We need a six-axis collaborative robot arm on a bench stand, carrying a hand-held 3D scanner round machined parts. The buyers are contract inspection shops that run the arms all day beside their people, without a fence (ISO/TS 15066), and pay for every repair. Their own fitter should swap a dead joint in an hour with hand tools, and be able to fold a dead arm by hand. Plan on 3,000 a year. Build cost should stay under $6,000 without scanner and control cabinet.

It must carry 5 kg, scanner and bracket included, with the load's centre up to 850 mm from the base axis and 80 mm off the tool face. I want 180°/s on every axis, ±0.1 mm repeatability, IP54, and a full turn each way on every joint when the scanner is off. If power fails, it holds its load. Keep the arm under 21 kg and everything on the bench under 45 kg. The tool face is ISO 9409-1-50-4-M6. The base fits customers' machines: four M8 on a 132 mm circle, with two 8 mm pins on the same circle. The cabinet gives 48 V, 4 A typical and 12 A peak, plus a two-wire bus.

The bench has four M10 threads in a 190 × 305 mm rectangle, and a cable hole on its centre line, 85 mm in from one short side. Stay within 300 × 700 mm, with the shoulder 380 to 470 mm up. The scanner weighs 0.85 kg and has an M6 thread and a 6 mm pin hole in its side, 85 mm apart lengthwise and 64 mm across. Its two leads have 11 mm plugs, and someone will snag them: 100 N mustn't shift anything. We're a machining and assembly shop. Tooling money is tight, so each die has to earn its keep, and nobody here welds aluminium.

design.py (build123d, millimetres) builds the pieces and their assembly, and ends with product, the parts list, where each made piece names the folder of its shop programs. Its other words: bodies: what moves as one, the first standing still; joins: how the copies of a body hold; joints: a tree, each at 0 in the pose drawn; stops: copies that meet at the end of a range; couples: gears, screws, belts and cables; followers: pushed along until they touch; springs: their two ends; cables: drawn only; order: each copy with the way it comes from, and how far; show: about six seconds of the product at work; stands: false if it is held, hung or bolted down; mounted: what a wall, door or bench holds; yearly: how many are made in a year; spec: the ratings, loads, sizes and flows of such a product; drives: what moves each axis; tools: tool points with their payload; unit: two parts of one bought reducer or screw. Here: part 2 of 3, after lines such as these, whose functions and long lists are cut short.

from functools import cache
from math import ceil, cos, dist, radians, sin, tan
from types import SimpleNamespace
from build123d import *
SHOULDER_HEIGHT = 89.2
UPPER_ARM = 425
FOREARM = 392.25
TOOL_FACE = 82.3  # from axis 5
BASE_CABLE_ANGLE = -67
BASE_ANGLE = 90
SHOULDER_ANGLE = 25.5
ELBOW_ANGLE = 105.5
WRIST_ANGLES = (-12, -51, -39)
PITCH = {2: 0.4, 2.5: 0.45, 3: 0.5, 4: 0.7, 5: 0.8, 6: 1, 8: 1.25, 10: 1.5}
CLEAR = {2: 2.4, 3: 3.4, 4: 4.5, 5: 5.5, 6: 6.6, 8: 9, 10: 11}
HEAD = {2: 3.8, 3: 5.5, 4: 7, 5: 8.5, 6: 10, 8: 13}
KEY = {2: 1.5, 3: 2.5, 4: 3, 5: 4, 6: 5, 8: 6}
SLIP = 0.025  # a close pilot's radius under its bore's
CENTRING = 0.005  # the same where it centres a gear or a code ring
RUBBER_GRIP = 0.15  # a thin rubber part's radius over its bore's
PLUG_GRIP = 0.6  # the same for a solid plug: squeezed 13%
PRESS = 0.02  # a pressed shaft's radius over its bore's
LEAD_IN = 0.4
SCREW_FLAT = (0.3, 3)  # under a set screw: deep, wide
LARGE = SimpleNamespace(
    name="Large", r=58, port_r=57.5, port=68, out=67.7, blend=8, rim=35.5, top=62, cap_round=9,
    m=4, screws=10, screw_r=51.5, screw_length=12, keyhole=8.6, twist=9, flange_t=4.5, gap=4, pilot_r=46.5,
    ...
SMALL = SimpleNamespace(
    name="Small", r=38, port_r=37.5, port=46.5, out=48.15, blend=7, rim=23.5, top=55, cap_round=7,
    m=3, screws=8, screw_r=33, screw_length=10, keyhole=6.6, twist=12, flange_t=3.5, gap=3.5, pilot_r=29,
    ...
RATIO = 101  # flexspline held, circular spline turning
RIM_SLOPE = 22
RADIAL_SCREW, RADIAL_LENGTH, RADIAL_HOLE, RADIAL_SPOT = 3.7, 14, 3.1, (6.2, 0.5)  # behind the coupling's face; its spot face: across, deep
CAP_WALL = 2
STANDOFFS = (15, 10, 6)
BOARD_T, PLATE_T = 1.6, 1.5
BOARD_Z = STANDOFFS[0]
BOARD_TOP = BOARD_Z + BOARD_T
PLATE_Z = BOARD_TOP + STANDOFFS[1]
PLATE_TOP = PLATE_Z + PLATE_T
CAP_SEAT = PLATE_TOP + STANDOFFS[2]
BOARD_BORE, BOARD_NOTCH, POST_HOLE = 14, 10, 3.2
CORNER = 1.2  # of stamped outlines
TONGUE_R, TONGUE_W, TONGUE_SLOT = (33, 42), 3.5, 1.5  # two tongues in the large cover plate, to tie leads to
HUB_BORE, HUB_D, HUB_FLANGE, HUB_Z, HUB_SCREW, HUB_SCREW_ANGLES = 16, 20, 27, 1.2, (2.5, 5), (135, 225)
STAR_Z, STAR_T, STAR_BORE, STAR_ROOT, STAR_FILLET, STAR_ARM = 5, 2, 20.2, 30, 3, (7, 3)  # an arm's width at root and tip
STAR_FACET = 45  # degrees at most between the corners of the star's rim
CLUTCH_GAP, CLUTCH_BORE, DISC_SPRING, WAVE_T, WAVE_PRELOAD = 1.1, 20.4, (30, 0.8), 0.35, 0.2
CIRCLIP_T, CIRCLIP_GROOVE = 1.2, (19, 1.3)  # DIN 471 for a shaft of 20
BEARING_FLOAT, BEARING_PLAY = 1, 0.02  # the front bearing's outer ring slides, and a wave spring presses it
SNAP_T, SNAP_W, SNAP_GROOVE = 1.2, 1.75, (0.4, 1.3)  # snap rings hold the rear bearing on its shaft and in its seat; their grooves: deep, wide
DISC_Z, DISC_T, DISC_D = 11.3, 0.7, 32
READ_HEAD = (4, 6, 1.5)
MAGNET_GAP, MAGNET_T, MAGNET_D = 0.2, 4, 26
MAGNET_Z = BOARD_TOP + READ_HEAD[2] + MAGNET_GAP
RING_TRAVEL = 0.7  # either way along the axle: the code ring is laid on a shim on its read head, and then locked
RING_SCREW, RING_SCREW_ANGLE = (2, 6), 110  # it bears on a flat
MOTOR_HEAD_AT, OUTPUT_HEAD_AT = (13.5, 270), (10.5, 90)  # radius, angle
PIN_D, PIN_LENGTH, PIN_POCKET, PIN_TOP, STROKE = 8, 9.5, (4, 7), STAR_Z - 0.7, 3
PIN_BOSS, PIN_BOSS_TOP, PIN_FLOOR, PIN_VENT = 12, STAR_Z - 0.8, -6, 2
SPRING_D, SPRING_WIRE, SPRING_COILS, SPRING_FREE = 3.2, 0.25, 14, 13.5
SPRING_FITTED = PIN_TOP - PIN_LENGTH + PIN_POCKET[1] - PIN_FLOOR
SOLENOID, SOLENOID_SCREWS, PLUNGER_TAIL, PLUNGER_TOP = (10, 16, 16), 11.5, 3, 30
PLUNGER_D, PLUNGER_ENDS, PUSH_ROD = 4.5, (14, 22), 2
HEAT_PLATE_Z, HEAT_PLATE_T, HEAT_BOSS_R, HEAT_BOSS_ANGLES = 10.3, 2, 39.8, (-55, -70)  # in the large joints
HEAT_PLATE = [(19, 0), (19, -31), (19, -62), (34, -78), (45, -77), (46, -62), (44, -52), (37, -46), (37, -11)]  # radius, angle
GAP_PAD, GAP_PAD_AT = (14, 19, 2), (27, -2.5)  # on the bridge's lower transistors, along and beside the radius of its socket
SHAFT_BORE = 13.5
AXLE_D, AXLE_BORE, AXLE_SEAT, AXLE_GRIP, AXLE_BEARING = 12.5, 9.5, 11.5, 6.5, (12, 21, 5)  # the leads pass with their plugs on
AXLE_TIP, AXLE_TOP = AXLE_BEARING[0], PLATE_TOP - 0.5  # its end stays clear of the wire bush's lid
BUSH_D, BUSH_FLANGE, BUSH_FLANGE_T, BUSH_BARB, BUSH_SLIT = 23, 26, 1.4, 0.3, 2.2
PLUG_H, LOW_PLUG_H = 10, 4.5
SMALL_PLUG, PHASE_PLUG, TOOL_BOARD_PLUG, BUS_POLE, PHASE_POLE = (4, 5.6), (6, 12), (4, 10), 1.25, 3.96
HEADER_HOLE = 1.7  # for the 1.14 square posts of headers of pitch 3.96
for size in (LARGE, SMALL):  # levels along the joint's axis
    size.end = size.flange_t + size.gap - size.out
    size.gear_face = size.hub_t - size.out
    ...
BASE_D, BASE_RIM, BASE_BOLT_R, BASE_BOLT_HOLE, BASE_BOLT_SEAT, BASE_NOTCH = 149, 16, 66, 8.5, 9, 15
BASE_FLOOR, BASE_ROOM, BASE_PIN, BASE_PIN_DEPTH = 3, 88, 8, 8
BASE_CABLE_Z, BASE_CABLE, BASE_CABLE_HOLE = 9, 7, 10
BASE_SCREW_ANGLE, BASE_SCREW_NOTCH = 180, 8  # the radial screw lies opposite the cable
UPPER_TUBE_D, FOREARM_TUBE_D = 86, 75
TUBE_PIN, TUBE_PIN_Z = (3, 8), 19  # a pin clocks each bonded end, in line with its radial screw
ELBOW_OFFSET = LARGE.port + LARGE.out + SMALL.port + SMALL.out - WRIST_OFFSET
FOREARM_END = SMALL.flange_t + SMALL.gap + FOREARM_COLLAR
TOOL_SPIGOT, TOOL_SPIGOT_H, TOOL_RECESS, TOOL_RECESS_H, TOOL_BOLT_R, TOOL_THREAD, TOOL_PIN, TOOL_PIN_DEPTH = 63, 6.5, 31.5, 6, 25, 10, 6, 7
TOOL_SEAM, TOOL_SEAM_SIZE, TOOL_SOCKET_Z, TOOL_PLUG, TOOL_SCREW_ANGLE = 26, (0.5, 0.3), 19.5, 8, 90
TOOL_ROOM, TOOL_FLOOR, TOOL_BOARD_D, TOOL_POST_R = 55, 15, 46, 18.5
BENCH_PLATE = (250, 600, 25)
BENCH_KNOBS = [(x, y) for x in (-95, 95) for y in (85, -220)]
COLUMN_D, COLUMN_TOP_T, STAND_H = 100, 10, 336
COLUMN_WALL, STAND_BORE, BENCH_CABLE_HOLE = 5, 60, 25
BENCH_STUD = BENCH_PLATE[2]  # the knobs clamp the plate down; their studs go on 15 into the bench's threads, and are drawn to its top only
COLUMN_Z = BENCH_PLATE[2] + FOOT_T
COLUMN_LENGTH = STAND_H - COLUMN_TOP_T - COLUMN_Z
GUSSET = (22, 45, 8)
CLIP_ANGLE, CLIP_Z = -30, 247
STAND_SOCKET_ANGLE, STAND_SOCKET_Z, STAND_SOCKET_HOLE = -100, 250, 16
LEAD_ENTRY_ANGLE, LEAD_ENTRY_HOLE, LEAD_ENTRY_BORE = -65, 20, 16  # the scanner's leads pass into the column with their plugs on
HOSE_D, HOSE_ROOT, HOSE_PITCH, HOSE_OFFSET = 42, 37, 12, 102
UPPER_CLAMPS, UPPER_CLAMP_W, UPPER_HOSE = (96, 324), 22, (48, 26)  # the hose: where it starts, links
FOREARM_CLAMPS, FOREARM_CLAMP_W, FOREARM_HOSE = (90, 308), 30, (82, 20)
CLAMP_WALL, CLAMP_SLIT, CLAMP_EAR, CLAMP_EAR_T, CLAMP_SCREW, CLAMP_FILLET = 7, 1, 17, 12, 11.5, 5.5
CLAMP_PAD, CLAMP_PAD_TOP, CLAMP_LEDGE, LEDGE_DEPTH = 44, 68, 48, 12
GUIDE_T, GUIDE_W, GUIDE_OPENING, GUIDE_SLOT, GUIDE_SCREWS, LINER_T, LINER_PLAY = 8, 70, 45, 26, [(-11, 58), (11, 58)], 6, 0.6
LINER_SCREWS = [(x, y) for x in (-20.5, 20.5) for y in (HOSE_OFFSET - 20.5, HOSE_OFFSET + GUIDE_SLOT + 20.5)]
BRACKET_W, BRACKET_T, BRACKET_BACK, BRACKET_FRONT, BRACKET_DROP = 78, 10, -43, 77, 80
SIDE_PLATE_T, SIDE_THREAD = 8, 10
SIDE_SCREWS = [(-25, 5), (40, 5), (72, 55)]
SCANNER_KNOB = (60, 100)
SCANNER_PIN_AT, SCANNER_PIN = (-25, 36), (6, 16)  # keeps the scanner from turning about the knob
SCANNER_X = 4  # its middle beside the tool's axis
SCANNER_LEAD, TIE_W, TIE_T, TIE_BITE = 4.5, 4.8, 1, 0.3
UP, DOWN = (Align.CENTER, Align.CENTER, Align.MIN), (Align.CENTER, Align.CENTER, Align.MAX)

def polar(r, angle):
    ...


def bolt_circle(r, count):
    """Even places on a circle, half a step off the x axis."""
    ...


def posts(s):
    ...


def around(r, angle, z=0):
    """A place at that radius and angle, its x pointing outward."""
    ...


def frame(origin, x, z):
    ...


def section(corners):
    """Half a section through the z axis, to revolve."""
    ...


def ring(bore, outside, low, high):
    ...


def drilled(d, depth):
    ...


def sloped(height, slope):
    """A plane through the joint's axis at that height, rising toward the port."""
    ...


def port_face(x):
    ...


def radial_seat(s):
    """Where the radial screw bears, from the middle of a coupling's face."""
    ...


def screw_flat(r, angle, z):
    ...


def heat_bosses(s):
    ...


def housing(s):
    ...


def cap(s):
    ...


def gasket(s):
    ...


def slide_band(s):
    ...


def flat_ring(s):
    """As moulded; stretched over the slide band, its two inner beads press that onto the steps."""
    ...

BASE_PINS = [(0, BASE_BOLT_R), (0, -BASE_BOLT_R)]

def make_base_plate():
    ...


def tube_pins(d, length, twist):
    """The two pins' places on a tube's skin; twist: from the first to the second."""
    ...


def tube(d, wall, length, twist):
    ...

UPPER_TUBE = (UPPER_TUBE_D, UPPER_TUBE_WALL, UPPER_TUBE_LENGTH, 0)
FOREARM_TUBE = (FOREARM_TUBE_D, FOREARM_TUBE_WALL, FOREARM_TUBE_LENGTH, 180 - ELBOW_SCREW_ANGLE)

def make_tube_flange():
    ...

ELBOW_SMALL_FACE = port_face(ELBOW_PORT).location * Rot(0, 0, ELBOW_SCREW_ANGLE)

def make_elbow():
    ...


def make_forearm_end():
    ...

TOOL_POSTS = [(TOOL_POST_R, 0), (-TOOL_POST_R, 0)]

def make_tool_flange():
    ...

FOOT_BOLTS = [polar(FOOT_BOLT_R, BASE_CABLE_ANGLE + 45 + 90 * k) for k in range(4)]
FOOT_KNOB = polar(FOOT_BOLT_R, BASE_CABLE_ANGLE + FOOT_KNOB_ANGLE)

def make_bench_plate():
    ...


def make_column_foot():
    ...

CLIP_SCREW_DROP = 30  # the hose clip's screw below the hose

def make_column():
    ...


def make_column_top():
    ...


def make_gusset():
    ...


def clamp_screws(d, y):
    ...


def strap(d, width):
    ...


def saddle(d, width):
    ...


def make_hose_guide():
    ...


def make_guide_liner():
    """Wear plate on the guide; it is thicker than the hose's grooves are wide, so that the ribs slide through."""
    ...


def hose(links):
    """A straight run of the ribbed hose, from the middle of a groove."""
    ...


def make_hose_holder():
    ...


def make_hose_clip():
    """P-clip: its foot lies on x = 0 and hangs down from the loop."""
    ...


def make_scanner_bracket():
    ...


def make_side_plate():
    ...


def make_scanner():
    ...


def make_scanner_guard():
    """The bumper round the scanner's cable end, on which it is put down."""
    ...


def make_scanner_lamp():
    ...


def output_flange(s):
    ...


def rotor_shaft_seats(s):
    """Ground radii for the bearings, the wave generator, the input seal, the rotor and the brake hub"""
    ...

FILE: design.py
def rotor_shaft_profile(s):
    (journal, cam, seal, rotor, hub), bore, wide = rotor_shaft_seats(s), SHAFT_BORE / 2, s.bearing[0] / 2 - 3
    low, cam_top, rotor_low, rotor_top = s.nose - s.bearing[2], s.nose + 1 + s.cam_t, s.stack_top - s.stack - 2, s.stack_top + 2
    shoulder, top = s.deck + HUB_Z, s.deck + DISC_Z + DISC_T
    inside = [(bore, rotor_top), (wide, rotor_top), (wide, low, LEAD_IN)] if wide > bore else [(bore, low, LEAD_IN)]
    return [(journal, low, LEAD_IN), (journal, s.nose), (cam, s.nose, LEAD_IN), (cam, cam_top), (seal, cam_top, 0.6), (seal, rotor_low - 2),
            (s.rotor_bore_r + 1.5, rotor_low - 2, 0.3), (s.rotor_bore_r + 1.5, rotor_low, 0.3), (rotor, rotor_low), (rotor, rotor_top, LEAD_IN),
            (journal + 1.3, rotor_top), (journal + 1.3, s.bearing_low), (journal, s.bearing_low), (journal, shoulder, 0.2), (hub, shoulder), (hub, top, LEAD_IN), (bore, top), *inside]


HUB_SCREW_Z = (STAR_Z + STAR_T + DISC_Z) / 2


def rotor_shaft(s):
    with BuildPart() as part:
        revolve(section(rotor_shaft_profile(s)), Axis.Z)
        revolve(ring(s.bearing[0] - 2 * SNAP_GROOVE[0], s.bearing[1], s.bearing_top, s.bearing_top + SNAP_GROOVE[1]), Axis.Z, mode=Mode.SUBTRACT)
        for angle in HUB_SCREW_ANGLES:
            screw_flat(HUB_BORE / 2, angle, s.deck + HUB_SCREW_Z)
    return part.part


def cable_axle_profile(s):
    seat, tip, shoulder, step, top = AXLE_SEAT / 2 + PRESS, AXLE_TIP / 2 - CENTRING, s.axle_end + AXLE_GRIP, s.deck + MAGNET_Z - RING_TRAVEL, s.deck + AXLE_TOP
    return [(AXLE_BORE / 2, s.axle_end, 0.3), (seat, s.axle_end, 0.3), (seat, shoulder), (AXLE_D / 2, shoulder), (AXLE_D / 2, step), (tip, step),
            (tip, top, 0.3), (AXLE_BORE / 2, top, 0.3)]


def cable_axle(s):
    """Lines the spinning rotor for the wires, and brings the output's angle back to the board"""
    with BuildPart() as part:
        revolve(section(cable_axle_profile(s)), Axis.Z)
        screw_flat(AXLE_TIP / 2, 0, s.deck + MAGNET_Z + MAGNET_T / 2)
    return part.part


def brake_hub_profile():
    r, face, top = HUB_D / 2 - SLIP, STAR_Z + STAR_T, DISC_Z + 1
    return [(HUB_BORE / 2, HUB_Z, 0.15), (r, HUB_Z, 0.3), (r, face), (HUB_FLANGE / 2, face, 0.3), (HUB_FLANGE / 2, DISC_Z, 0.3), (r, DISC_Z), (r, top, 0.3), (HUB_BORE / 2, top)]


CIRCLIP_Z = STAR_Z - CLUTCH_GAP - CIRCLIP_T


def hub_screws(r):
    return [around(r, angle, HUB_SCREW_Z) * Rot(0, 90, 0) for angle in HUB_SCREW_ANGLES]


def make_brake_hub():
    """Slides onto the shaft by hand, so that neither bearings nor code disc are strained; two set screws, tightened to 0.3 N m, bear on flats"""
    with BuildPart() as part:
        revolve(section(brake_hub_profile()), Axis.Z)
        revolve(ring(CIRCLIP_GROOVE[0], HUB_FLANGE, CIRCLIP_Z, CIRCLIP_Z + CIRCLIP_GROOVE[1]), Axis.Z, mode=Mode.SUBTRACT)
        with Locations(*hub_screws(HUB_FLANGE / 2)):
            drilled(HUB_SCREW[0], HUB_FLANGE / 2)
    return part.part


def arm_end(r, angle, width):
    """The two corners of a radial arm's end."""
    (x, y), (u, v) = polar(r, angle), polar(width / 2, angle + 90)
    return [(x - u, y - v), (x + u, y + v)]


def brake_star_corners(s):
    """x, y and the corner's radius."""
    corners, pitch = [], 360 // s.star_arms
    facet = pitch // ceil(pitch / STAR_FACET)
    for angle in range(0, 360, pitch):
        root, tip = arm_end(STAR_ROOT / 2, angle, STAR_ARM[0]), arm_end(s.star_r, angle, STAR_ARM[1])
        corners += [(*root[0], STAR_FILLET), (*tip[0], CORNER), (*tip[1], CORNER), (*root[1], STAR_FILLET)]
        corners += [(*polar(STAR_ROOT / 2 + 1, angle + step), STAR_FILLET) for step in range(facet, pitch, facet)]
    return corners


def brake_star(s):
    """Held on the hub by the clutch spring's friction alone, so that it slips in a hard stop; a tapered arm springs under the first blow"""
    corners = brake_star_corners(s)
    with BuildPart() as part:
        with BuildSketch() as star:
            Polygon(*[(x, y) for x, y, _ in corners], align=None)
            for radius in (STAR_FILLET, CORNER):
                fillet([star.vertices().sort_by_distance((x, y, 0))[0] for x, y, r in corners if r == radius], radius)
            Circle(STAR_BORE / 2, mode=Mode.SUBTRACT)
        extrude(amount=STAR_T)
    return part.part


def brake_pin_profile():
    """A cup over its spring; the star strikes it just above its guide"""
    low, r, (pocket, depth) = PIN_TOP - PIN_LENGTH, PIN_D / 2 - SLIP, PIN_POCKET
    return [(0, low + depth), (pocket / 2, low + depth, 0.2), (pocket / 2, low, 0.3), (r, low, LEAD_IN), (r, PIN_TOP, 0.3), (0, PIN_TOP)]


def make_brake_pin():
    with BuildPart() as part:
        revolve(section(brake_pin_profile()), Axis.Z)
    return part.part


def make_brake_spring():
    with BuildPart() as part:
        revolve(ring(SPRING_D - 2 * SPRING_WIRE, SPRING_D, 0, SPRING_FITTED), Axis.Z)
    return part.part


def drive_board(s):
    with BuildPart() as part:
        with BuildSketch():
            Circle(s.board_r)
            Circle(BOARD_BORE / 2, mode=Mode.SUBTRACT)
            for r, angle, width in ((s.lead_r - 2.5, 0, BOARD_NOTCH), (s.solenoid_r - SOLENOID[0] / 2 - 0.7, s.pin_angle, SOLENOID[1] + 1.4)):  # for wires and solenoid
                with Locations(around(r + 20, angle)):
                    RectangleRounded(40, width, 1, mode=Mode.SUBTRACT)
            with Locations(*posts(s)):
                Circle(POST_HOLE / 2, mode=Mode.SUBTRACT)
            for name, poles in {"motor": 3, **({"power_port": 2, "power_axle": 2} if s is SMALL else {})}.items():
                with Locations(around(*s.sockets[name])), GridLocations(0, PHASE_POLE, 1, poles):
                    Circle(HEADER_HOLE / 2, mode=Mode.SUBTRACT)
        extrude(amount=BOARD_T)
    return part.part


def make_tool_board():
    with BuildPart() as part:
        Cylinder(TOOL_BOARD_D / 2, BOARD_T, align=UP)
        with Locations(*TOOL_POSTS):
            Hole(POST_HOLE / 2)
    return part.part


def solenoid_screws(s):
    return arm_end(s.solenoid_r, s.pin_angle, SOLENOID_SCREWS)


def cover_plate_corners(s):
    """Square in the large joint, three-armed in the small; both have a lobe for the solenoid and bays for the plugs."""
    lobe = arm_end(s.solenoid_r + 6.5, s.pin_angle, SOLENOID[1] + 3)
    if s is LARGE:
        side = [(21, 12), (29, 27), (39, 27), (39, 34.5), (34.5, 39), (-34.5, 39), (-39, 34.5), (-39, 16)]
        return [*side, *lobe, *[(x, -y) for x, y in reversed(side)]]
    first, second, third = (arm_end(s.post_r + 3.9, a, 8) for a in s.post_angles)
    edge = {angle: polar(BUSH_D / 2 + 4, angle) for angle in (16, 47, 88, 163, 200, 236, 272, 313, 344)}
    return [edge[16], edge[47], *first, edge[88], *lobe, edge[163], *second, edge[200], edge[236], edge[272], *third, edge[313], edge[344]]


def cover_plate_holes(s):
    return [(BUSH_D, (0, 0)), (PLUNGER_TAIL + 1, polar(s.solenoid_r, s.pin_angle)), *[(POST_HOLE, p) for p in posts(s)], *[(CLEAR[2], p) for p in solenoid_screws(s)]]


def tongue_slots(s):
    """U-shaped outlines beside the two far posts."""
    (root, tip), wide = TONGUE_R, TONGUE_W + 2 * TONGUE_SLOT
    rows = [[arm_end(r, a, w) for r, w in ((tip + TONGUE_SLOT, TONGUE_W), (tip, wide), (root, wide), (root, TONGUE_W), (tip - 1, TONGUE_W), (tip, TONGUE_W - 2))]
            for a in s.post_angles[1:3] if s is LARGE]
    return [[*[left for _, left in row], *[right for right, _ in reversed(row)]] for row in rows]


def cover_plate(s):
    """Shields the board, and carries the solenoid and the wire bush."""
    with BuildPart() as part:
        with BuildSketch() as outline:
            Polygon(*cover_plate_corners(s), align=None)
            fillet(outline.vertices(), CORNER)
            for slot in tongue_slots(s):
                Polygon(*slot, align=None, mode=Mode.SUBTRACT)
        extrude(amount=PLATE_T)
        for d, place in cover_plate_holes(s):
            with Locations(place):
                Hole(d / 2)
    return part.part


def heat_plate_corners():
    return [polar(r, angle) for r, angle in HEAT_PLATE]


def make_heat_plate():
    """Bridges the brake star, and leads the transistors' heat from a gap pad into the housing"""
    with BuildPart() as part:
        with BuildSketch() as outline:
            Polygon(*heat_plate_corners(), align=None)
            fillet(outline.vertices(), CORNER)
        extrude(amount=HEAT_PLATE_T)
        with Locations(*heat_bosses(LARGE)):
            Hole(POST_HOLE / 2)
    return part.part


BUSH_RELIEF, BUSH_LID = AXLE_BEARING[1] - 2, 0.3  # the lid clears the bearing's inner ring


def wire_bush_profile():
    r, seat, low, ledge = BUSH_D / 2, AXLE_BEARING[1] / 2 - 2 * PRESS, -AXLE_BEARING[2], -PLATE_T - 0.05
    return [(AXLE_BORE / 2, BUSH_LID), (AXLE_BORE / 2, BUSH_FLANGE_T, 0.6), (BUSH_FLANGE / 2, BUSH_FLANGE_T), (BUSH_FLANGE / 2, 0), (r, 0), (r, ledge), (r + BUSH_BARB, ledge),
            (r + BUSH_BARB, ledge - 0.3), (r - 0.2, low), (seat, low, 0.3), (seat, 0), (BUSH_RELIEF / 2, 0), (BUSH_RELIEF / 2, BUSH_LID)]


def bush_slits():
    """A cross in the lid; one arm runs out through the wall."""
    with BuildSketch() as slits:
        with PolarLocations(0, 2, angular_range=180):
            Rectangle(BUSH_RELIEF - 1, BUSH_SLIT)
        Rectangle(BUSH_FLANGE / 2 + 1, BUSH_SLIT, align=(Align.MAX, Align.CENTER))
    return slits.sketch


def make_wire_bush():
    """A split ring that closes up to snap into the cover plate; the cable axle's bearing then locks it. z = 0 under its flange."""
    with BuildPart() as part:
        revolve(section(wire_bush_profile()), Axis.Z)
        extrude(bush_slits(), AXLE_BEARING[2], both=True, mode=Mode.SUBTRACT)
    return part.part


def make_large_housing(): return housing(LARGE)
def make_small_housing(): return housing(SMALL)
def make_large_cap(): return cap(LARGE)
def make_small_cap(): return cap(SMALL)
def make_large_gasket(): return gasket(LARGE)
def make_small_gasket(): return gasket(SMALL)
def make_large_flat_ring(): return flat_ring(LARGE)
def make_small_flat_ring(): return flat_ring(SMALL)
def make_large_output_flange(): return output_flange(LARGE)
def make_small_output_flange(): return output_flange(SMALL)
def make_large_rotor_shaft(): return rotor_shaft(LARGE)
def make_small_rotor_shaft(): return rotor_shaft(SMALL)
def make_large_cable_axle(): return cable_axle(LARGE)
def make_small_cable_axle(): return cable_axle(SMALL)
def make_large_brake_star(): return brake_star(LARGE)
def make_small_brake_star(): return brake_star(SMALL)
def make_large_drive_board(): return drive_board(LARGE)
def make_small_drive_board(): return drive_board(SMALL)
def make_large_cover_plate(): return cover_plate(LARGE)
def make_small_cover_plate(): return cover_plate(SMALL)
def make_upper_tube(): return tube(*UPPER_TUBE)
def make_forearm_tube(): return tube(*FOREARM_TUBE)
def make_upper_saddle(): return saddle(UPPER_TUBE_D, UPPER_CLAMP_W)
def make_upper_strap(): return strap(UPPER_TUBE_D, UPPER_CLAMP_W)
def make_forearm_saddle(): return saddle(FOREARM_TUBE_D, FOREARM_CLAMP_W)
def make_forearm_strap(): return strap(FOREARM_TUBE_D, FOREARM_CLAMP_W)


# ================================================================ Inside the joints: bought units
def make_ring(bore, outside, low, high):
    with BuildPart() as part:
        revolve(ring(bore, outside, low, high), Axis.Z)
    return part.part


def ball_track(bearing, play=0):
    """The room that the balls sweep, by which the two rings hold each other along the axis."""
    bore, outside, width = bearing
    with BuildSketch(Plane.XZ) as track:
        with Locations(((bore + outside) / 4, width / 2)):
            Circle(0.11 * (outside - bore) + play)
    return track.sketch


def make_inner_ring(bearing):
    bore, outside, width = bearing
    with BuildPart() as part:
        revolve(ring(bore, bore + 0.32 * (outside - bore), 0, width), Axis.Z)
        revolve(ball_track(bearing, BEARING_PLAY), Axis.Z, mode=Mode.SUBTRACT)
    return part.part


def make_outer_ring(bearing):
    bore, outside, width = bearing
    with BuildPart() as part:
        revolve(ring(bore + 0.36 * (outside - bore), outside, 0, width), Axis.Z)
        revolve(ball_track(bearing), Axis.Z)
    return part.part


def make_flexspline(s):
    """The gear unit's fixed part: hat-shaped flexspline, the crossed roller bearing's outer ring, and the rear cover with the input seal's seat."""
    r, cup, low, race, (_, seal_d, seal_t) = s.gear_r - 0.15, s.output_bore_r - 0.3, s.seat - s.gear_flange, s.output_r + 0.3, s.input_seal
    spigot, top, seal, floor = s.spigot_r - CENTRING, s.seat + s.spigot_h, seal_d / 2, s.seat - seal_t
    with BuildPart() as part:
        revolve(section([(cup - 0.6, s.nose + 1), (cup, s.nose + 1), (cup, s.seat - 2), (race, s.seat - 2), (race, low), (r, low, 0.3), (r, s.seat, 0.5),
                         (spigot, s.seat), (spigot, top, LEAD_IN), (spigot - 2.5, top), (spigot - 2.5, s.seat),
                         (seal, s.seat, LEAD_IN), (seal, floor), (seal - 1, floor), (seal - 1, floor - 0.6), (seal + 1, floor - 0.6), (seal + 1, s.seat - 0.6),
                         (race, s.seat - 0.6), (race, s.seat - 1.2), (cup - 0.6, s.seat - 1.2)]), Axis.Z)
        with Locations(*bolt_circle(s.gear_screw_r, s.gear_screws)):
            Hole(CLEAR[s.m] / 2)
    return part.part


def output_thread(s):
    return s.output_screw_length - s.hub_grip + 1.5


def make_circular_spline(s):
    """The gear unit's output: circular spline and the crossed roller bearing's inner ring."""
    with BuildPart() as part:
        revolve(section([(s.output_bore_r, s.gear_face, 0.5), (s.output_r, s.gear_face, 0.3), (s.output_r, s.seat - 2.3), (s.output_bore_r, s.seat - 2.3)]), Axis.Z)
        with Locations(Pos(0, 0, s.gear_face) * Rot(180, 0, 0)), Locations(*bolt_circle(s.output_screw_r, s.gear_screws)):
            drilled(s.m, output_thread(s))
    return part.part


def make_wave_generator(s):
    r = s.output_bore_r - 1.1
    with BuildPart() as part:
        with BuildSketch(Plane.XY.offset(s.nose + 1)):
            Ellipse(r, r * (1 - 2 / RATIO))
            Circle(s.cam_bore_r, mode=Mode.SUBTRACT)
        extrude(amount=s.cam_t)
        revolve(ring(1.55 * r, 1.85 * r, s.nose + 1, s.nose + 2), Axis.Z, mode=Mode.SUBTRACT)  # its thin ball bearing
    return part.part


def make_lip_seal(shaft, bore, width):
    r, wall = shaft / 2, (bore - shaft) / 2
    with BuildPart() as part:
        revolve(section([(r + 0.1 * wall, 0), (bore / 2 + RUBBER_GRIP, 0), (bore / 2 + RUBBER_GRIP, width, LEAD_IN), (r + 0.75 * wall, width), (r + 0.75 * wall, 1.2),
                         (r + 0.3 * wall, 1.2), (r + 0.25 * wall, width - 0.3), (r + 0.06 * wall, width - 0.3), (r - 2 * RUBBER_GRIP, width - 1.2)]), Axis.Z)
    return part.part


def make_stator(s):
    with BuildPart() as part:
        with BuildSketch(Plane.XY.offset(s.stack_top)):
            Circle(s.stator_r)
            Circle(s.stator_bore_r, mode=Mode.SUBTRACT)
            with PolarLocations(s.stator_bore_r, 18):  # slot mouths
                Rectangle(2.4, 1.2, mode=Mode.SUBTRACT)
        extrude(amount=-s.stack)
    return part.part


def make_windings(s):
    with BuildPart() as part:
        for z, end in ((s.stack_top, s.stack_top + s.winding), (s.stack_top - s.stack, s.stack_top - s.stack - s.winding)):
            revolve(section([(s.stator_bore_r + 1.3, z), (s.winding_r, z), (s.winding_r, end, 1.2), (s.stator_bore_r + 1.3, end, 1.2)]), Axis.Z)
    return part.part


def make_rotor(s):
    r = s.stator_bore_r - 0.6
    with BuildPart() as part:
        with BuildSketch(Plane.XY.offset(s.stack_top + 2)):
            Circle(r)
            Circle(s.rotor_bore_r, mode=Mode.SUBTRACT)
            with PolarLocations(r, 20):  # between the magnets
                Rectangle(4, 0.5, mode=Mode.SUBTRACT)
        extrude(amount=-s.stack - 4)
    return part.part


def make_circlip():
    r = CIRCLIP_GROOVE[0] / 2
    with BuildPart() as part:
        with BuildSketch():
            Circle(r + 2.6)
            with Locations(*arm_end(r + 2, 0, 6.2)):  # lugs for the pliers
                Circle(2)
                Circle(1, mode=Mode.SUBTRACT)
            Circle(r, mode=Mode.SUBTRACT)
            Rectangle(HUB_D, 2, align=(Align.MIN, Align.CENTER), mode=Mode.SUBTRACT)
        extrude(amount=CIRCLIP_T)
    return part.part


def make_snap_ring(bore):
    with BuildPart() as part:
        revolve(ring(bore, bore + 2 * SNAP_W, 0, SNAP_T), Axis.Z)
        with Locations((bore / 2, 0)):
            Box(4 * SNAP_W, 4, SNAP_T, align=UP, mode=Mode.SUBTRACT)
    return part.part


def make_shaft_ring(s): return make_snap_ring(s.bearing[0] - 2 * SNAP_GROOVE[0])
def make_bore_ring(s): return make_snap_ring(s.bearing[1] + 2 * (SNAP_GROOVE[0] - SNAP_W))


def make_gap_pad():
    with BuildPart() as part:
        Box(*GAP_PAD, align=UP)
    return part.part


def make_disc_spring():
    """As fitted, 0.55 under its free height: the bore's edge on the circlip, the rim on the star."""
    (outside, t), r = DISC_SPRING, CLUTCH_BORE / 2
    with BuildPart() as part:
        revolve(section([(r, 0), (r + 0.5, 0), (outside / 2, CLUTCH_GAP - t), (outside / 2, CLUTCH_GAP), (outside / 2 - 0.5, CLUTCH_GAP), (r, t)]), Axis.Z)
    return part.part


def make_wave_washer():
    """Three waves between circlip and star."""
    rise = CLUTCH_GAP + WAVE_PRELOAD - WAVE_T
    with BuildPart() as part:
        for first in (60, 180, 300):
            loft([around(0, a, rise * (1 + cos(radians(3 * a))) / 2) * ring(CLUTCH_BORE, HUB_FLANGE, 0, WAVE_T) for a in range(first, first + 121, 10)], ruled=True)
    return part.part


def make_bearing_spring(s):
    floor = s.axle_end + AXLE_GRIP
    return make_ring(*s.bearing_spring, floor, floor + BEARING_FLOAT + WAVE_PRELOAD)


def make_encoder_ring():
    with BuildPart() as part:
        revolve(ring(AXLE_TIP, MAGNET_D, -MAGNET_T / 2, MAGNET_T / 2), Axis.Z)
        with Locations(port_face(MAGNET_D / 2)):
            drilled(RING_SCREW[0], MAGNET_D / 2)
    return part.part


def make_solenoid():
    with BuildPart() as part:
        with Locations((0, 0, PLATE_Z)):
            Box(*SOLENOID, align=DOWN)
            drilled(PLUNGER_TAIL + 0.2, PLATE_Z - PLUNGER_ENDS[1])
            drilled(PUSH_ROD + 0.2, SOLENOID[2])
            with GridLocations(0, SOLENOID_SCREWS, 1, 2):
                drilled(2, 4)
        with Locations((0, 0, PLUNGER_ENDS[1] + STROKE)):
            drilled(PLUNGER_D + 0.2, PLUNGER_ENDS[1] + STROKE - PLUNGER_ENDS[0])
    return part.part


def make_plunger():
    """Its rod only bears on the brake pin's top, so that the two guides needn't line up; a finger on its tail frees the brake."""
    (low, high), rod, r, tail = PLUNGER_ENDS, PUSH_ROD / 2, PLUNGER_D / 2, PLUNGER_TAIL / 2
    with BuildPart() as part:
        revolve(section([(0, PIN_TOP), (rod, PIN_TOP, 0.2), (rod, low), (r, low), (r, high), (tail, high), (tail, PLUNGER_TOP, 0.5), (0, PLUNGER_TOP)]), Axis.Z)
    return part.part


def make_plug(depth, width, height):
    """A board socket with its keyed, latched plug in it."""
    with BuildPart() as part:
        Box(depth, width, 0.6 * height, align=UP)
        Box(depth - 1.2, width - 1.2, height, align=UP)
        with Locations((depth / 2 - 0.6, 0, 0)):
            Box(1.2, 2, 0.9 * height, align=UP)
    return part.part


def make_power_lugs():
    """Two board tabs with their insulated receptacles."""
    with BuildPart() as part:
        Box(*LARGE.power_plug, 1.5, align=UP)
        with GridLocations(0, 2 * LARGE.power_pole, 1, 2):
            Box(6.5, 3.5, PLUG_H, align=UP)
    return part.part


def make_read_head():
    with BuildPart() as part:
        Box(*READ_HEAD, align=UP)
    return part.part


# ================================================================ Standard parts
def shank(m, length):
    return [(0, -length), (m / 2, -length, 0.12 * m), (m / 2, 0)]


@cache
def make_cap_screw(m, length):
    with BuildPart() as part:
        revolve(section([*shank(m, length), (HEAD[m] / 2, 0), (HEAD[m] / 2, m, 0.1 * m), (0, m)]), Axis.Z)
        with BuildSketch(Plane.XY.offset(m)):
            RegularPolygon(KEY[m] / 2, 6, major_radius=False)
        extrude(amount=-0.55 * m, mode=Mode.SUBTRACT)
    return part.part


@cache
def make_button_screw(m, length):
    r, h = {3: 2.85, 5: 4.75, 8: 7}[m], 0.55 * m
    with BuildPart() as part:
        revolve(section([*shank(m, length), (r, 0), (r, 0.15 * h), (0.9 * r, 0.4 * h), (0.5 * r, h), (0, h)]), Axis.Z)
        with BuildSketch(Plane.XY.offset(h)):
            RegularPolygon(0.32 * m, 6, major_radius=False)
        extrude(amount=-0.6 * h, mode=Mode.SUBTRACT)
    return part.part


@cache
def make_coupling_screw(m, length):
    """Hexagon head with a captive small washer."""
    with BuildPart() as part:
        revolve(section([*shank(m, length), (m, 0), (m, 0.5), (0, 0.5)]), Axis.Z)
        with BuildSketch(Plane.XY.offset(0.5)):
            RegularPolygon(HEAD[m] / 2, 6, major_radius=False)
        extrude(amount={3: 2, 4: 2.8}[m])
    return part.part


def make_radial_screw():
    """Six-lobed socket head with a captive small washer."""
    with BuildPart() as part:
        revolve(section([*shank(3, RADIAL_LENGTH), (3, 0), (3, 0.5), (HEAD[3] / 2, 0.5), (HEAD[3] / 2, 3.5, 0.3), (0, 3.5)]), Axis.Z)
        with BuildSketch(Plane.XY.offset(3.5)):
            Circle(1.4)
            with PolarLocations(1.5, 6):
                Circle(0.5, mode=Mode.SUBTRACT)
        extrude(amount=-1.3, mode=Mode.SUBTRACT)
    return part.part


def make_cable_tie():
    """Drawn tight round the scanner's two leads, its tail cut off."""
    with BuildPart() as part:
        with BuildSketch():
            SlotCenterToCenter(SCANNER_LEAD, SCANNER_LEAD + 2 * TIE_T)
            SlotCenterToCenter(SCANNER_LEAD, SCANNER_LEAD - 2 * TIE_BITE, mode=Mode.SUBTRACT)
        extrude(amount=TIE_W / 2, both=True)
        with Locations((0, SCANNER_LEAD / 2 + TIE_T / 2)):
            Box(7, 5, TIE_W + 3, align=(Align.CENTER, Align.MIN, Align.CENTER))
    return part.part


def standoff_thread(length):
    return min(length - 1, 7)


@cache
def make_standoff(length):
    with BuildPart() as part:
        with BuildSketch():
            RegularPolygon(5.5 / 2, 6, major_radius=False, rotation=30)
        extrude(amount=length)
        Cylinder(3 / 2, 6, align=DOWN)
        with Locations((0, 0, length)):
            drilled(3, standoff_thread(length))
    return part.part


def make_nut():
    with BuildPart() as part:
        with BuildSketch():
            RegularPolygon(13 / 2, 6, major_radius=False)
            Circle(8 / 2, mode=Mode.SUBTRACT)
        extrude(amount=6.8)
    return part.part


def make_dowel(d, length):
    with BuildPart() as part:
        revolve(section([(0, 0), (d / 2, 0, d / 10), (d / 2, length, d / 10), (0, length)]), Axis.Z)
    return part.part


@cache
def make_star_knob(d, height, m, stud):
    with BuildPart() as part:
        with BuildSketch(Plane.XY.offset(0.6 * height)) as star:
            Circle(d / 2)
            with PolarLocations(0.56 * d, 7):
                Circle(0.15 * d, mode=Mode.SUBTRACT)
            fillet(star.vertices(), 0.06 * d)
        extrude(amount=0.4 * height)
        chamfer(part.faces().sort_by(Axis.Z)[-1].edges(), 0.04 * d)
        revolve(section([*shank(m, stud), (0.19 * d, 0), (0.19 * d, 0.6 * height), (0, 0.6 * height)]), Axis.Z)
    return part.part

def make_panel_socket(thread, inside, collar, outside):
    """A round connector screwed into a wall that ends at z = 0."""
    with BuildPart() as part:
        revolve(section([(0, -inside), (thread / 2, -inside), (thread / 2, 0), (collar / 2, 0), (collar / 2, 0.3 * outside), (thread / 2, 0.3 * outside),
                         (thread / 2, outside, 0.3), (0.4 * thread, outside), (0.4 * thread, outside - 0.5), (0, outside - 0.5)]), Axis.Z)
        with Locations((0, 0, outside)), Locations((0, 0), *bolt_circle(0.25 * thread, 7)):
            drilled(0.1 * thread, 3)
    return part.part


def make_blind_plug():
    r, wall = TOOL_PLUG / 2 + PLUG_GRIP, TOOL_FLOOR - TOOL_RECESS_H
    with BuildPart() as part:
        revolve(section([(0, -1.5), (6.5, -1.5, 0.5), (6.5, 0), (r, 0), (r, wall), (r + 0.3, wall), (r - 1, wall + 1.5), (0, wall + 1.5)]), Axis.Z)
    return part.part


def make_cable_grommet():
    """It squeezes the cable along the whole hole; a flange outside and a bead inside keep it there."""
    r, bore, inner, outer = BASE_CABLE_HOLE / 2 + RUBBER_GRIP, BASE_CABLE / 2, BASE_ROOM / 2 - 0.4, BASE_D / 2
    with BuildPart() as part:
        revolve(section([(bore, inner - 1.5), (r - 0.5, inner - 1.5), (r + 0.4, inner), (r, inner), (r, outer), (r + 1, outer), (r + 1, outer + 1), (bore, outer + 1)]), Axis.Z)
    return part.part


def make_column_grommet():
    """Keeps the scanner's leads off the hole's edges; z = 0 under its flange."""
    r, bore, inner = LEAD_ENTRY_HOLE / 2 + RUBBER_GRIP, LEAD_ENTRY_BORE / 2, -COLUMN_WALL - 1.5
    with BuildPart() as part:
        revolve(section([(bore, inner - 2), (r - 0.5, inner - 2), (r + 0.6, inner), (r, inner), (r, 0), (r + 2, 0), (r + 2, 1.5), (bore, 1.5, 0.5)]), Axis.Z)
    return part.part


def make_set_screw(m, length):
    with BuildPart() as part:
        revolve(section([*shank(m, length), (0, 0)]), Axis.Z)
        with BuildSketch():
            RegularPolygon(0.22 * m, 6, major_radius=False)
        extrude(amount=-0.8 * m, mode=Mode.SUBTRACT)
    return part.part


# ================================================================ Where everything stands
FLIP = Rot(180, 0, 0)
BASE = Pos(0, 0, STAND_H) * Rot(0, 0, BASE_CABLE_ANGLE)
NEXT_WRIST = frame((0, 0, -SMALL.out - SMALL.port), (0, 0, 1), (1, 0, 0))
OUT1 = BASE * Pos(0, 0, SHOULDER_HEIGHT)  # OUTn turns with joint n's output, Jn with its housing
J1 = OUT1 * Rot(0, 0, BASE_ANGLE - BASE_CABLE_ANGLE)
OUT2 = J1 * port_face(LARGE.port + LARGE.out).location
J2 = OUT2 * Rot(0, 0, -SHOULDER_ANGLE)
J3 = J2 * Pos(UPPER_ARM, 0, 0) * Rot(0, 0, 180)
OUT3 = J3 * Rot(0, 0, 180 - ELBOW_ANGLE)
ELBOW = OUT3 * Pos(0, 0, -ELBOW_OFFSET)
J4 = ELBOW * Pos(FOREARM, 0, 0) * Rot(0, 180, 0)
OUT4 = J4 * Rot(0, 0, WRIST_ANGLES[0])
J5 = OUT4 * NEXT_WRIST
OUT5 = J5 * Rot(0, 0, WRIST_ANGLES[1])
J6 = OUT5 * NEXT_WRIST
OUT6 = J6 * Rot(0, 0, WRIST_ANGLES[2])
TOOL = OUT6 * Pos(0, 0, -TOOL_FACE)
SCAN = TOOL * FLIP
SIDE = SCAN * Plane.YZ.offset(BRACKET_W / 2).location
TUBE_FLANGES = [j * port_face(LARGE.port).location for j in (J2, J3)]
FOREARM_ENDS = [ELBOW * ELBOW_SMALL_FACE, J4 * port_face(SMALL.port).location]
TUBES = [TUBE_FLANGES[0] * Pos(0, 0, LARGE.flange_t), FOREARM_ENDS[0] * Pos(0, 0, FOREARM_END)]
TUBE_PINS = [at * place * Pos(0, 0, -TUBE_PIN[1] - 0.2) for at, (d, _, length, twist) in zip(TUBES, (UPPER_TUBE, FOREARM_TUBE)) for place in tube_pins(d, length, twist)]
UPPER_CLAMP_AT = [J2 * Pos(x, 0, 0) * Rot(0, 90, 0) for x in UPPER_CLAMPS]
FOREARM_CLAMP_AT = [ELBOW * Pos(x, 0, 0) * Rot(0, 90, 0) for x in FOREARM_CLAMPS]
LEDGES = [at * Pos(0, 0, w / 2 - LEDGE_DEPTH) for places, w in ((UPPER_CLAMP_AT, UPPER_CLAMP_W), (FOREARM_CLAMP_AT, FOREARM_CLAMP_W)) for at in places]
GUIDES, HOLDER = LEDGES[:3], LEDGES[3]
UPPER_HOSE_AT = J2 * Pos(UPPER_HOSE[0], HOSE_OFFSET, 0) * Rot(0, 90, 0)
FOREARM_HOSE_AT = ELBOW * Pos(FOREARM_HOSE[0], HOSE_OFFSET, 0) * Rot(0, 90, 0)
CLIP = around(COLUMN_D / 2, CLIP_ANGLE, CLIP_Z)
STAND_SOCKET = around(COLUMN_D / 2, STAND_SOCKET_ANGLE, STAND_SOCKET_Z) * Rot(0, 90, 0)
LEAD_ENTRY = around(COLUMN_D / 2, LEAD_ENTRY_ANGLE, CLIP_Z) * Rot(0, 90, 0)
GUSSETS = [around(COLUMN_D / 2, BASE_CABLE_ANGLE + 90 * k, z) * Rot(turn, 0, 0) * Pos(0, 0, -GUSSET[2] / 2)
           for z, turn in ((COLUMN_Z, 90), (COLUMN_Z + COLUMN_LENGTH, -90)) for k in range(4)]

# The six joints: size, frames, the body that carries the housing and the one that carries the output
LINKS = ["stand", "shoulder link", "upper arm", "forearm", "wrist link 1", "wrist link 2", "tool"]
JOINTS = [SimpleNamespace(k=k, name=name, s=s, at=at, out=out, deck=at * Pos(0, 0, s.deck), pin=at * around(s.pin_r, s.pin_angle, s.deck),
                          coil=at * around(s.solenoid_r, s.pin_angle, s.deck), case=LINKS[k + (k < 2)], output=LINKS[k + (k >= 2)])
          for k, (name, s, at, out) in enumerate([("base", LARGE, J1, OUT1 * Rot(0, 0, BASE_SCREW_ANGLE)), ("shoulder", LARGE, J2, OUT2), ("elbow", LARGE, J3, OUT3),
                                                  ("wrist 1", SMALL, J4, OUT4), ("wrist 2", SMALL, J5, OUT5), ("wrist 3", SMALL, J6, OUT6 * Rot(0, 0, TOOL_SCREW_ANGLE))])]
BIG, WRIST = JOINTS[:3], JOINTS[3:]
GAP_PAD_PLACE = around(0, LARGE.sockets["motor"][1], HEAT_PLATE_Z + HEAT_PLATE_T) * Pos(*GAP_PAD_AT)
TOOL_BOARD_Z = TOOL_FLOOR + STANDOFFS[2]
TOOL_LEAD_Y = 14  # the tool socket's plug under the tool board
TOOL_LOOP_R, TOOL_LOOP_Y, TOOL_LOOP_Z = 8, -2, TOOL_FLOOR + 2.5  # its lead's loop


def copies(part, places):
    return [place * part for place in places]


def housings(joints, z=0):
    return [j.at * Pos(0, 0, z) for j in joints]


def outputs(joints):
    return [j.out for j in joints]


def decks(joints, z=0):
    return [j.deck * Pos(0, 0, z) for j in joints]


def bearing_places(joints):
    return [j.at * Pos(0, 0, top - j.s.bearing[2]) for j in joints for top in (j.s.nose, j.s.bearing_top)]


def screw_ring(at, r, count, z, turn=Pos()):
    return [at * Pos(x, y, z) * turn for x, y in bolt_circle(r, count)]


def gear_screw_places(joints):
    return [p for j in joints for p in screw_ring(j.at, j.s.gear_screw_r, j.s.gear_screws, j.s.seat - j.s.gear_flange, FLIP)]


def output_screw_places(joints):
    return [p for j in joints for p in screw_ring(j.out, j.s.output_screw_r, j.s.gear_screws, j.s.gear_face - j.s.hub_grip, FLIP)]


def coupling_places(s, faces):
    return [p for face in faces for p in screw_ring(face, s.screw_r, s.screws, s.flange_t)]


def on_posts(z):
    return [j.deck * around(j.s.post_r, a, z) for j in JOINTS for a in j.s.post_angles]


def on_boards(joints, *sockets):
    return [j.deck * around(*j.s.sockets[name], BOARD_TOP) for j in joints for name in sockets]


def stars(joints):
    return [j.deck * Pos(0, 0, STAR_Z) * Rot(0, 0, j.s.pin_angle + 180 / j.s.star_arms) for j in joints]


def rims(joints):
    return [j.at * sloped(j.s.rim, RIM_SLOPE).location for j in joints]


CODE_RINGS = [j.deck * around(0, RING_SCREW_ANGLE, MAGNET_Z + MAGNET_T / 2) for j in JOINTS]
LARGE_FACES = [j.out * Pos(0, 0, -LARGE.out) for j in BIG]
SMALL_FACES = [j.out * Pos(0, 0, -SMALL.out) for j in WRIST] + FOREARM_ENDS
CLAMPS = [(at, d) for places, d in ((UPPER_CLAMP_AT, UPPER_TUBE_D), (FOREARM_CLAMP_AT, FOREARM_TUBE_D)) for at in places]
BASE_NUTS = screw_ring(BASE, BASE_BOLT_R, 4, -COLUMN_TOP_T, FLIP)
SCANNER = SCAN * Pos(SCANNER_X, 0, 0)
TIES = [frame((-633, 129, 443), (0.3, 1, 0), (0, 0, -1)), SCAN * frame((-33, 107, 13), (1, -1, -1), (3, 1.5, 1.5))]  # on the scanner's leads
RADIAL_SEATS = [face * radial_seat(s) for s, faces in ((LARGE, LARGE_FACES), (SMALL, SMALL_FACES), (LARGE, TUBE_FLANGES)) for face in faces]

if __name__ == "__main__":
    assembly = Compound(children=[
        Pos() * make_bench_plate(),  # Bench plate-1
        *copies(make_star_knob(50, 34, 10, BENCH_STUD), [Pos(x, y, BENCH_PLATE[2]) for x, y in BENCH_KNOBS]),  # Bench knob
        Pos(0, 0, BENCH_PLATE[2]) * make_column_foot(),  # Column foot-1
        Pos(0, 0, COLUMN_Z) * make_column(),  # Column-1
        BASE * Pos(0, 0, -COLUMN_TOP_T) * make_column_top(),  # Column top-1
        *copies(make_gusset(), GUSSETS),  # Gusset
        *copies(make_button_screw(8, 30), [Pos(x, y, COLUMN_Z) for x, y in FOOT_BOLTS]),  # Foot screw
        *copies(make_star_knob(26, 21, 6, 18), [Pos(*FOOT_KNOB, COLUMN_Z), SIDE * Pos(*SCANNER_KNOB, SIDE_PLATE_T)]),  # Star knob
        STAND_SOCKET * make_panel_socket(STAND_SOCKET_HOLE, 8, 20, 18),  # Base connector-1
        LEAD_ENTRY * make_column_grommet(),  # Column grommet-1
        CLIP * make_hose_clip(),  # Hose clip-1
        CLIP * Pos(2, 0, -CLIP_SCREW_DROP) * Rot(0, 90, 0) * make_button_screw(5, 8),  # Clip screw-1
        *copies(make_dowel(BASE_PIN, 16), [BASE * Pos(x, y, -COLUMN_TOP_T) for x, y in BASE_PINS]),  # Base dowel
        BASE * make_base_plate(),  # Base plate-1
        *copies(make_cap_screw(8, 30), screw_ring(BASE, BASE_BOLT_R, 4, BASE_BOLT_SEAT)),  # Base bolt
        *copies(make_nut(), BASE_NUTS),  # Base nut
        BASE * Pos(0, 0, BASE_CABLE_Z) * Rot(0, 90, 0) * make_cable_grommet(),  # Cable grommet-1
        *copies(make_large_housing(), housings(BIG)),  # Large housing
        *copies(make_small_housing(), housings(WRIST)),  # Small housing
        *copies(make_stator(LARGE), housings(BIG)),  # Large stator
        *copies(make_stator(SMALL), housings(WRIST)),  # Small stator
        *copies(make_windings(LARGE), housings(BIG)),  # Large windings
        *copies(make_windings(SMALL), housings(WRIST)),  # Small windings
        *copies(make_rotor(LARGE), housings(BIG)),  # Large rotor
        *copies(make_rotor(SMALL), housings(WRIST)),  # Small rotor
        *copies(make_large_rotor_shaft(), housings(BIG)),  # Large rotor shaft
        *copies(make_small_rotor_shaft(), housings(WRIST)),  # Small rotor shaft
        *copies(make_inner_ring(LARGE.bearing), bearing_places(BIG)),  # Large bearing inner ring
        *copies(make_outer_ring(LARGE.bearing), bearing_places(BIG)),  # Large bearing outer ring
        *copies(make_inner_ring(SMALL.bearing), bearing_places(WRIST)),  # Small bearing inner ring
        *copies(make_outer_ring(SMALL.bearing), bearing_places(WRIST)),  # Small bearing outer ring
        *copies(make_bearing_spring(LARGE), outputs(BIG)),  # Large bearing spring
        *copies(make_bearing_spring(SMALL), outputs(WRIST)),  # Small bearing spring
        *copies(make_shaft_ring(LARGE), housings(BIG, LARGE.bearing_top)),  # Large shaft snap ring
        *copies(make_shaft_ring(SMALL), housings(WRIST, SMALL.bearing_top)),  # Small shaft snap ring
        *copies(make_bore_ring(LARGE), housings(BIG, LARGE.bearing_low - SNAP_T)),  # Large bore snap ring
        *copies(make_bore_ring(SMALL), housings(WRIST, SMALL.bearing_low - SNAP_T)),  # Small bore snap ring
        *copies(make_flexspline(LARGE), housings(BIG)),  # Large flexspline
        *copies(make_flexspline(SMALL), housings(WRIST)),  # Small flexspline
        *copies(make_circular_spline(LARGE), outputs(BIG)),  # Large circular spline
        *copies(make_circular_spline(SMALL), outputs(WRIST)),  # Small circular spline
        *copies(make_wave_generator(LARGE), housings(BIG)),  # Large wave generator
        *copies(make_wave_generator(SMALL), housings(WRIST)),  # Small wave generator
        *copies(make_cap_screw(LARGE.m, LARGE.gear_screw_length), gear_screw_places(BIG)),  # Large gear screw
        *copies(make_cap_screw(SMALL.m, SMALL.gear_screw_length), gear_screw_places(WRIST)),  # Small gear screw
        *copies(make_lip_seal(2 * LARGE.output_r, 2 * LARGE.gear_r, LARGE.seal_t), housings(BIG, LARGE.gear_face + LEAD_IN)),  # Large lip seal
        *copies(make_lip_seal(2 * SMALL.output_r, 2 * SMALL.gear_r, SMALL.seal_t), housings(WRIST, SMALL.end + LEAD_IN)),  # Small lip seal
        *copies(make_lip_seal(*LARGE.input_seal), [at * FLIP for at in housings(BIG, LARGE.seat)]),  # Large input seal
        *copies(make_lip_seal(*SMALL.input_seal), [at * FLIP for at in housings(WRIST, SMALL.seat)]),  # Small input seal
        *copies(make_large_output_flange(), outputs(BIG)),  # Large output flange
        *copies(make_small_output_flange(), outputs(WRIST)),  # Small output flange
        *copies(make_large_cable_axle(), [at * Rot(0, 0, RING_SCREW_ANGLE) for at in housings(BIG)]),  # Large cable axle
        *copies(make_small_cable_axle(), [at * Rot(0, 0, RING_SCREW_ANGLE) for at in housings(WRIST)]),  # Small cable axle
        *copies(make_cap_screw(LARGE.m, LARGE.output_screw_length), output_screw_places(BIG)),  # Large output screw
        *copies(make_cap_screw(SMALL.m, SMALL.output_screw_length), output_screw_places(WRIST)),  # Small output screw
        *copies(make_coupling_screw(LARGE.m, LARGE.screw_length), coupling_places(LARGE, LARGE_FACES)),  # Large coupling screw
        *copies(make_coupling_screw(SMALL.m, SMALL.screw_length), coupling_places(SMALL, SMALL_FACES)),  # Small coupling screw
        *copies(slide_band(LARGE), [face * Pos(0, 0, LARGE.flange_t) for face in LARGE_FACES]),  # Large slide band
        *copies(slide_band(SMALL), [face * Pos(0, 0, SMALL.flange_t) for face in SMALL_FACES]),  # Small slide band
        *copies(make_large_flat_ring(), [face * Pos(0, 0, LARGE.flange_t) for face in LARGE_FACES]),  # Large flat ring
        *copies(make_small_flat_ring(), [face * Pos(0, 0, SMALL.flange_t) for face in SMALL_FACES]),  # Small flat ring
        *copies(make_radial_screw(), RADIAL_SEATS),  # Radial screw
        *copies(make_brake_hub(), decks(JOINTS)),  # Brake hub
        *copies(make_set_screw(*HUB_SCREW), [j.deck * at for j in JOINTS for at in hub_screws(HUB_BORE / 2 - SCREW_FLAT[0] + HUB_SCREW[1])]),  # Hub screw
        *copies(make_large_brake_star(), stars(BIG)),  # Large brake star
        *copies(make_small_brake_star(), stars(WRIST)),  # Small brake star
        *copies(make_disc_spring(), decks(BIG, STAR_Z - CLUTCH_GAP)),  # Large clutch spring
        *copies(make_wave_washer(), decks(WRIST, STAR_Z - CLUTCH_GAP)),  # Small clutch spring
        *copies(make_circlip(), decks(JOINTS, CIRCLIP_Z)),  # Circlip
        *copies(make_ring(HUB_D, DISC_D, 0, DISC_T), decks(JOINTS, DISC_Z)),  # Encoder disc
        *copies(make_encoder_ring(), CODE_RINGS),  # Encoder ring
        *copies(make_set_screw(*RING_SCREW), [at * Pos(AXLE_TIP / 2 - SCREW_FLAT[0] + RING_SCREW[1], 0, 0) * Rot(0, 90, 0) for at in CODE_RINGS]),  # Ring screw
        *copies(make_brake_pin(), [j.pin for j in JOINTS]),  # Brake pin
        *copies(make_brake_spring(), [j.pin * Pos(0, 0, PIN_FLOOR) for j in JOINTS]),  # Brake spring
        *copies(make_solenoid(), [j.coil for j in JOINTS]),  # Solenoid
        *copies(make_plunger(), [j.coil for j in JOINTS]),  # Solenoid plunger
        *copies(make_cap_screw(2, 4), [j.deck * Pos(x, y, PLATE_TOP) for j in JOINTS for x, y in solenoid_screws(j.s)]),  # Solenoid screw
        *copies(make_heat_plate(), decks(BIG, HEAT_PLATE_Z)),  # Heat plate
        *copies(make_button_screw(3, 8), [at * Pos(x, y) for at in decks(BIG, HEAT_PLATE_Z + HEAT_PLATE_T) for x, y in heat_bosses(LARGE)]),  # Heat plate screw
        *copies(make_gap_pad(), [j.deck * GAP_PAD_PLACE for j in BIG]),  # Gap pad
        *copies(make_standoff(STANDOFFS[0]), on_posts(0)),  # Long standoff
        *copies(make_standoff(STANDOFFS[1]), on_posts(BOARD_TOP)),  # Middle standoff
        *copies(make_standoff(STANDOFFS[2]), on_posts(PLATE_TOP)),  # Short standoff
        *copies(make_large_drive_board(), decks(BIG, BOARD_Z)),  # Large drive board
        *copies(make_small_drive_board(), decks(WRIST, BOARD_Z)),  # Small drive board
        *copies(make_read_head(), [j.deck * around(*MOTOR_HEAD_AT, BOARD_Z) * FLIP for j in JOINTS]),  # Motor encoder head
        *copies(make_read_head(), [j.deck * around(*OUTPUT_HEAD_AT, BOARD_TOP) for j in JOINTS]),  # Output encoder head
        *copies(make_power_lugs(), on_boards(BIG, "power_port", "power_axle")),  # Large power plug
        *copies(make_plug(*SMALL.power_plug, PLUG_H), on_boards(WRIST, "power_port", "power_axle")),  # Small power plug
        *copies(make_plug(*SMALL_PLUG, PLUG_H), on_boards(JOINTS, "bus_port", "bus_axle")),  # Bus plug
        *copies(make_plug(*PHASE_PLUG, PLUG_H), on_boards(JOINTS, "motor")),  # Phase plug
        *copies(make_plug(*SMALL_PLUG, LOW_PLUG_H), on_boards(JOINTS, "brake")),  # Coil plug
        *copies(make_large_cover_plate(), decks(BIG, PLATE_Z)),  # Large cover plate
        *copies(make_small_cover_plate(), decks(WRIST, PLATE_Z)),  # Small cover plate
        *copies(make_wire_bush(), decks(JOINTS, PLATE_TOP)),  # Wire bush
        *copies(make_inner_ring(AXLE_BEARING), decks(JOINTS, PLATE_TOP - AXLE_BEARING[2])),  # Axle bearing inner ring
        *copies(make_outer_ring(AXLE_BEARING), decks(JOINTS, PLATE_TOP - AXLE_BEARING[2])),  # Axle bearing outer ring
        *copies(make_large_gasket(), rims(BIG)),  # Large gasket
        *copies(make_small_gasket(), rims(WRIST)),  # Small gasket
        *copies(make_large_cap(), housings(BIG)),  # Large cap
        *copies(make_small_cap(), housings(WRIST)),  # Small cap
        *copies(make_button_screw(3, 6), on_posts(CAP_SEAT + CAP_WALL)),  # Cap screw
        *copies(make_tube_flange(), TUBE_FLANGES),  # Tube flange
        TUBES[0] * make_upper_tube(),  # Upper tube-1
        *copies(make_cap_screw(LARGE.m, LARGE.screw_length), coupling_places(LARGE, TUBE_FLANGES)),  # Tube screw
        ELBOW * make_elbow(),  # Elbow-1
        *copies(make_forearm_end(), FOREARM_ENDS),  # Forearm end
        TUBES[1] * make_forearm_tube(),  # Forearm tube-1
        *copies(make_dowel(*TUBE_PIN), TUBE_PINS),  # Tube pin
        TOOL * make_tool_flange(),  # Tool flange-1
        TOOL * Pos(0, 0, TOOL_RECESS_H) * make_blind_plug(),  # Blind plug-1
        TOOL * Pos(0, SMALL.port_r, TOOL_SOCKET_Z) * Rot(-90, 0, 0) * make_panel_socket(8, 10, 10, 9),  # Tool socket-1
        *copies(make_standoff(STANDOFFS[2]), [TOOL * Pos(x, y, TOOL_FLOOR) for x, y in TOOL_POSTS]),  # Tool standoff
        TOOL * Pos(0, 0, TOOL_BOARD_Z) * make_tool_board(),  # Tool board-1
        *copies(make_plug(*TOOL_BOARD_PLUG, LOW_PLUG_H), [TOOL * Pos(0, 0, TOOL_BOARD_Z + BOARD_T), TOOL * around(TOOL_LEAD_Y, 90, TOOL_BOARD_Z) * FLIP]),  # Tool board plug
        *copies(make_button_screw(3, 5), [TOOL * Pos(x, y, TOOL_BOARD_Z + BOARD_T) for x, y in TOOL_POSTS]),  # Tool board screw
        *copies(make_upper_saddle(), UPPER_CLAMP_AT),  # Upper saddle
        *copies(make_upper_strap(), [at * Rot(0, 0, 180) for at in UPPER_CLAMP_AT]),  # Upper strap
        *copies(make_forearm_saddle(), FOREARM_CLAMP_AT),  # Forearm saddle
        *copies(make_forearm_strap(), [at * Rot(0, 0, 180) for at in FOREARM_CLAMP_AT]),  # Forearm strap
        *copies(make_cap_screw(5, 20), [at * Rot(0, 0, 180) * p for at, d in CLAMPS for p in clamp_screws(d, CLAMP_EAR_T)]),  # Clamp screw
        *copies(make_hose_guide(), GUIDES),  # Hose guide
        *copies(make_guide_liner(), [at * Pos(0, 0, GUIDE_T) for at in GUIDES]),  # Guide liner
        *copies(make_button_screw(3, 12), [at * Pos(x, y, GUIDE_T + LINER_T) for at in GUIDES for x, y in LINER_SCREWS]),  # Liner screw
        *copies(make_cap_screw(5, 16), [at * Pos(x, y, GUIDE_T) for at in LEDGES for x, y in GUIDE_SCREWS]),  # Guide screw
        HOLDER * make_hose_holder(),  # Hose holder-1
        UPPER_HOSE_AT * hose(UPPER_HOSE[1]),  # Upper hose-1
        FOREARM_HOSE_AT * hose(FOREARM_HOSE[1]),  # Forearm hose-1
        TOOL * Pos(0, TOOL_BOLT_R, -BRACKET_T) * make_dowel(TOOL_PIN, 16),  # Tool dowel-1
        SCAN * make_scanner_bracket(),  # Scanner bracket-1
        *copies(make_cap_screw(6, 18), screw_ring(SCAN, TOOL_BOLT_R, 4, BRACKET_T)),  # Tool screw
        SIDE * make_side_plate(),  # Side plate-1
        *copies(make_cap_screw(4, 16), [SIDE * Pos(x, y, SIDE_PLATE_T) for x, y in SIDE_SCREWS]),  # Side screw
        SIDE * Pos(*SCANNER_PIN_AT, SIDE_PLATE_T - SCANNER_PIN[1]) * make_dowel(*SCANNER_PIN),  # Scanner dowel-1
        SCANNER * make_scanner(),  # Scanner-1
        SCANNER * make_scanner_guard(),  # Scanner guard-1
        SCANNER * make_scanner_lamp(),  # Scanner lamp-1
        *copies(make_cable_tie(), TIES),  # Cable tie
    ])


# ================================================================ Pieces
def made(name, material, finish, **more):
    return {name: {"folder": name.lower().replace(" ", "_"), "material": material, "finish": finish, **more}}


def bought(name, what, material, finish, grams, **more):
    return {name: {"bought": what, "material": material, "finish": finish, "grams": grams, **more}}


def thread(male, m, x, y, start, end, pitch=None):
    return {"male": male, "d": m, "pitch": pitch or PITCH[m], "from": [x, y, start], "to": [x, y, end]}


def standoff(name, length):
    return bought(name, f"male-female hexagon standoff M3 x {length} + 6, 5.5 across flats", "brass", "nickel", round(0.2 * length + 0.2, 1),
                  threads=[thread(True, 3, 0, 0, 0, -6), thread(False, 3, 0, 0, length, length - standoff_thread(length))])


ALUMINIUM, STEEL, BARE, GREY, BLUE, BLACK = "aluminium 6061-T6", "mild steel S235", "aluminium", "#77787a paint", "#9cc3dc plastic", "#141416 paint"
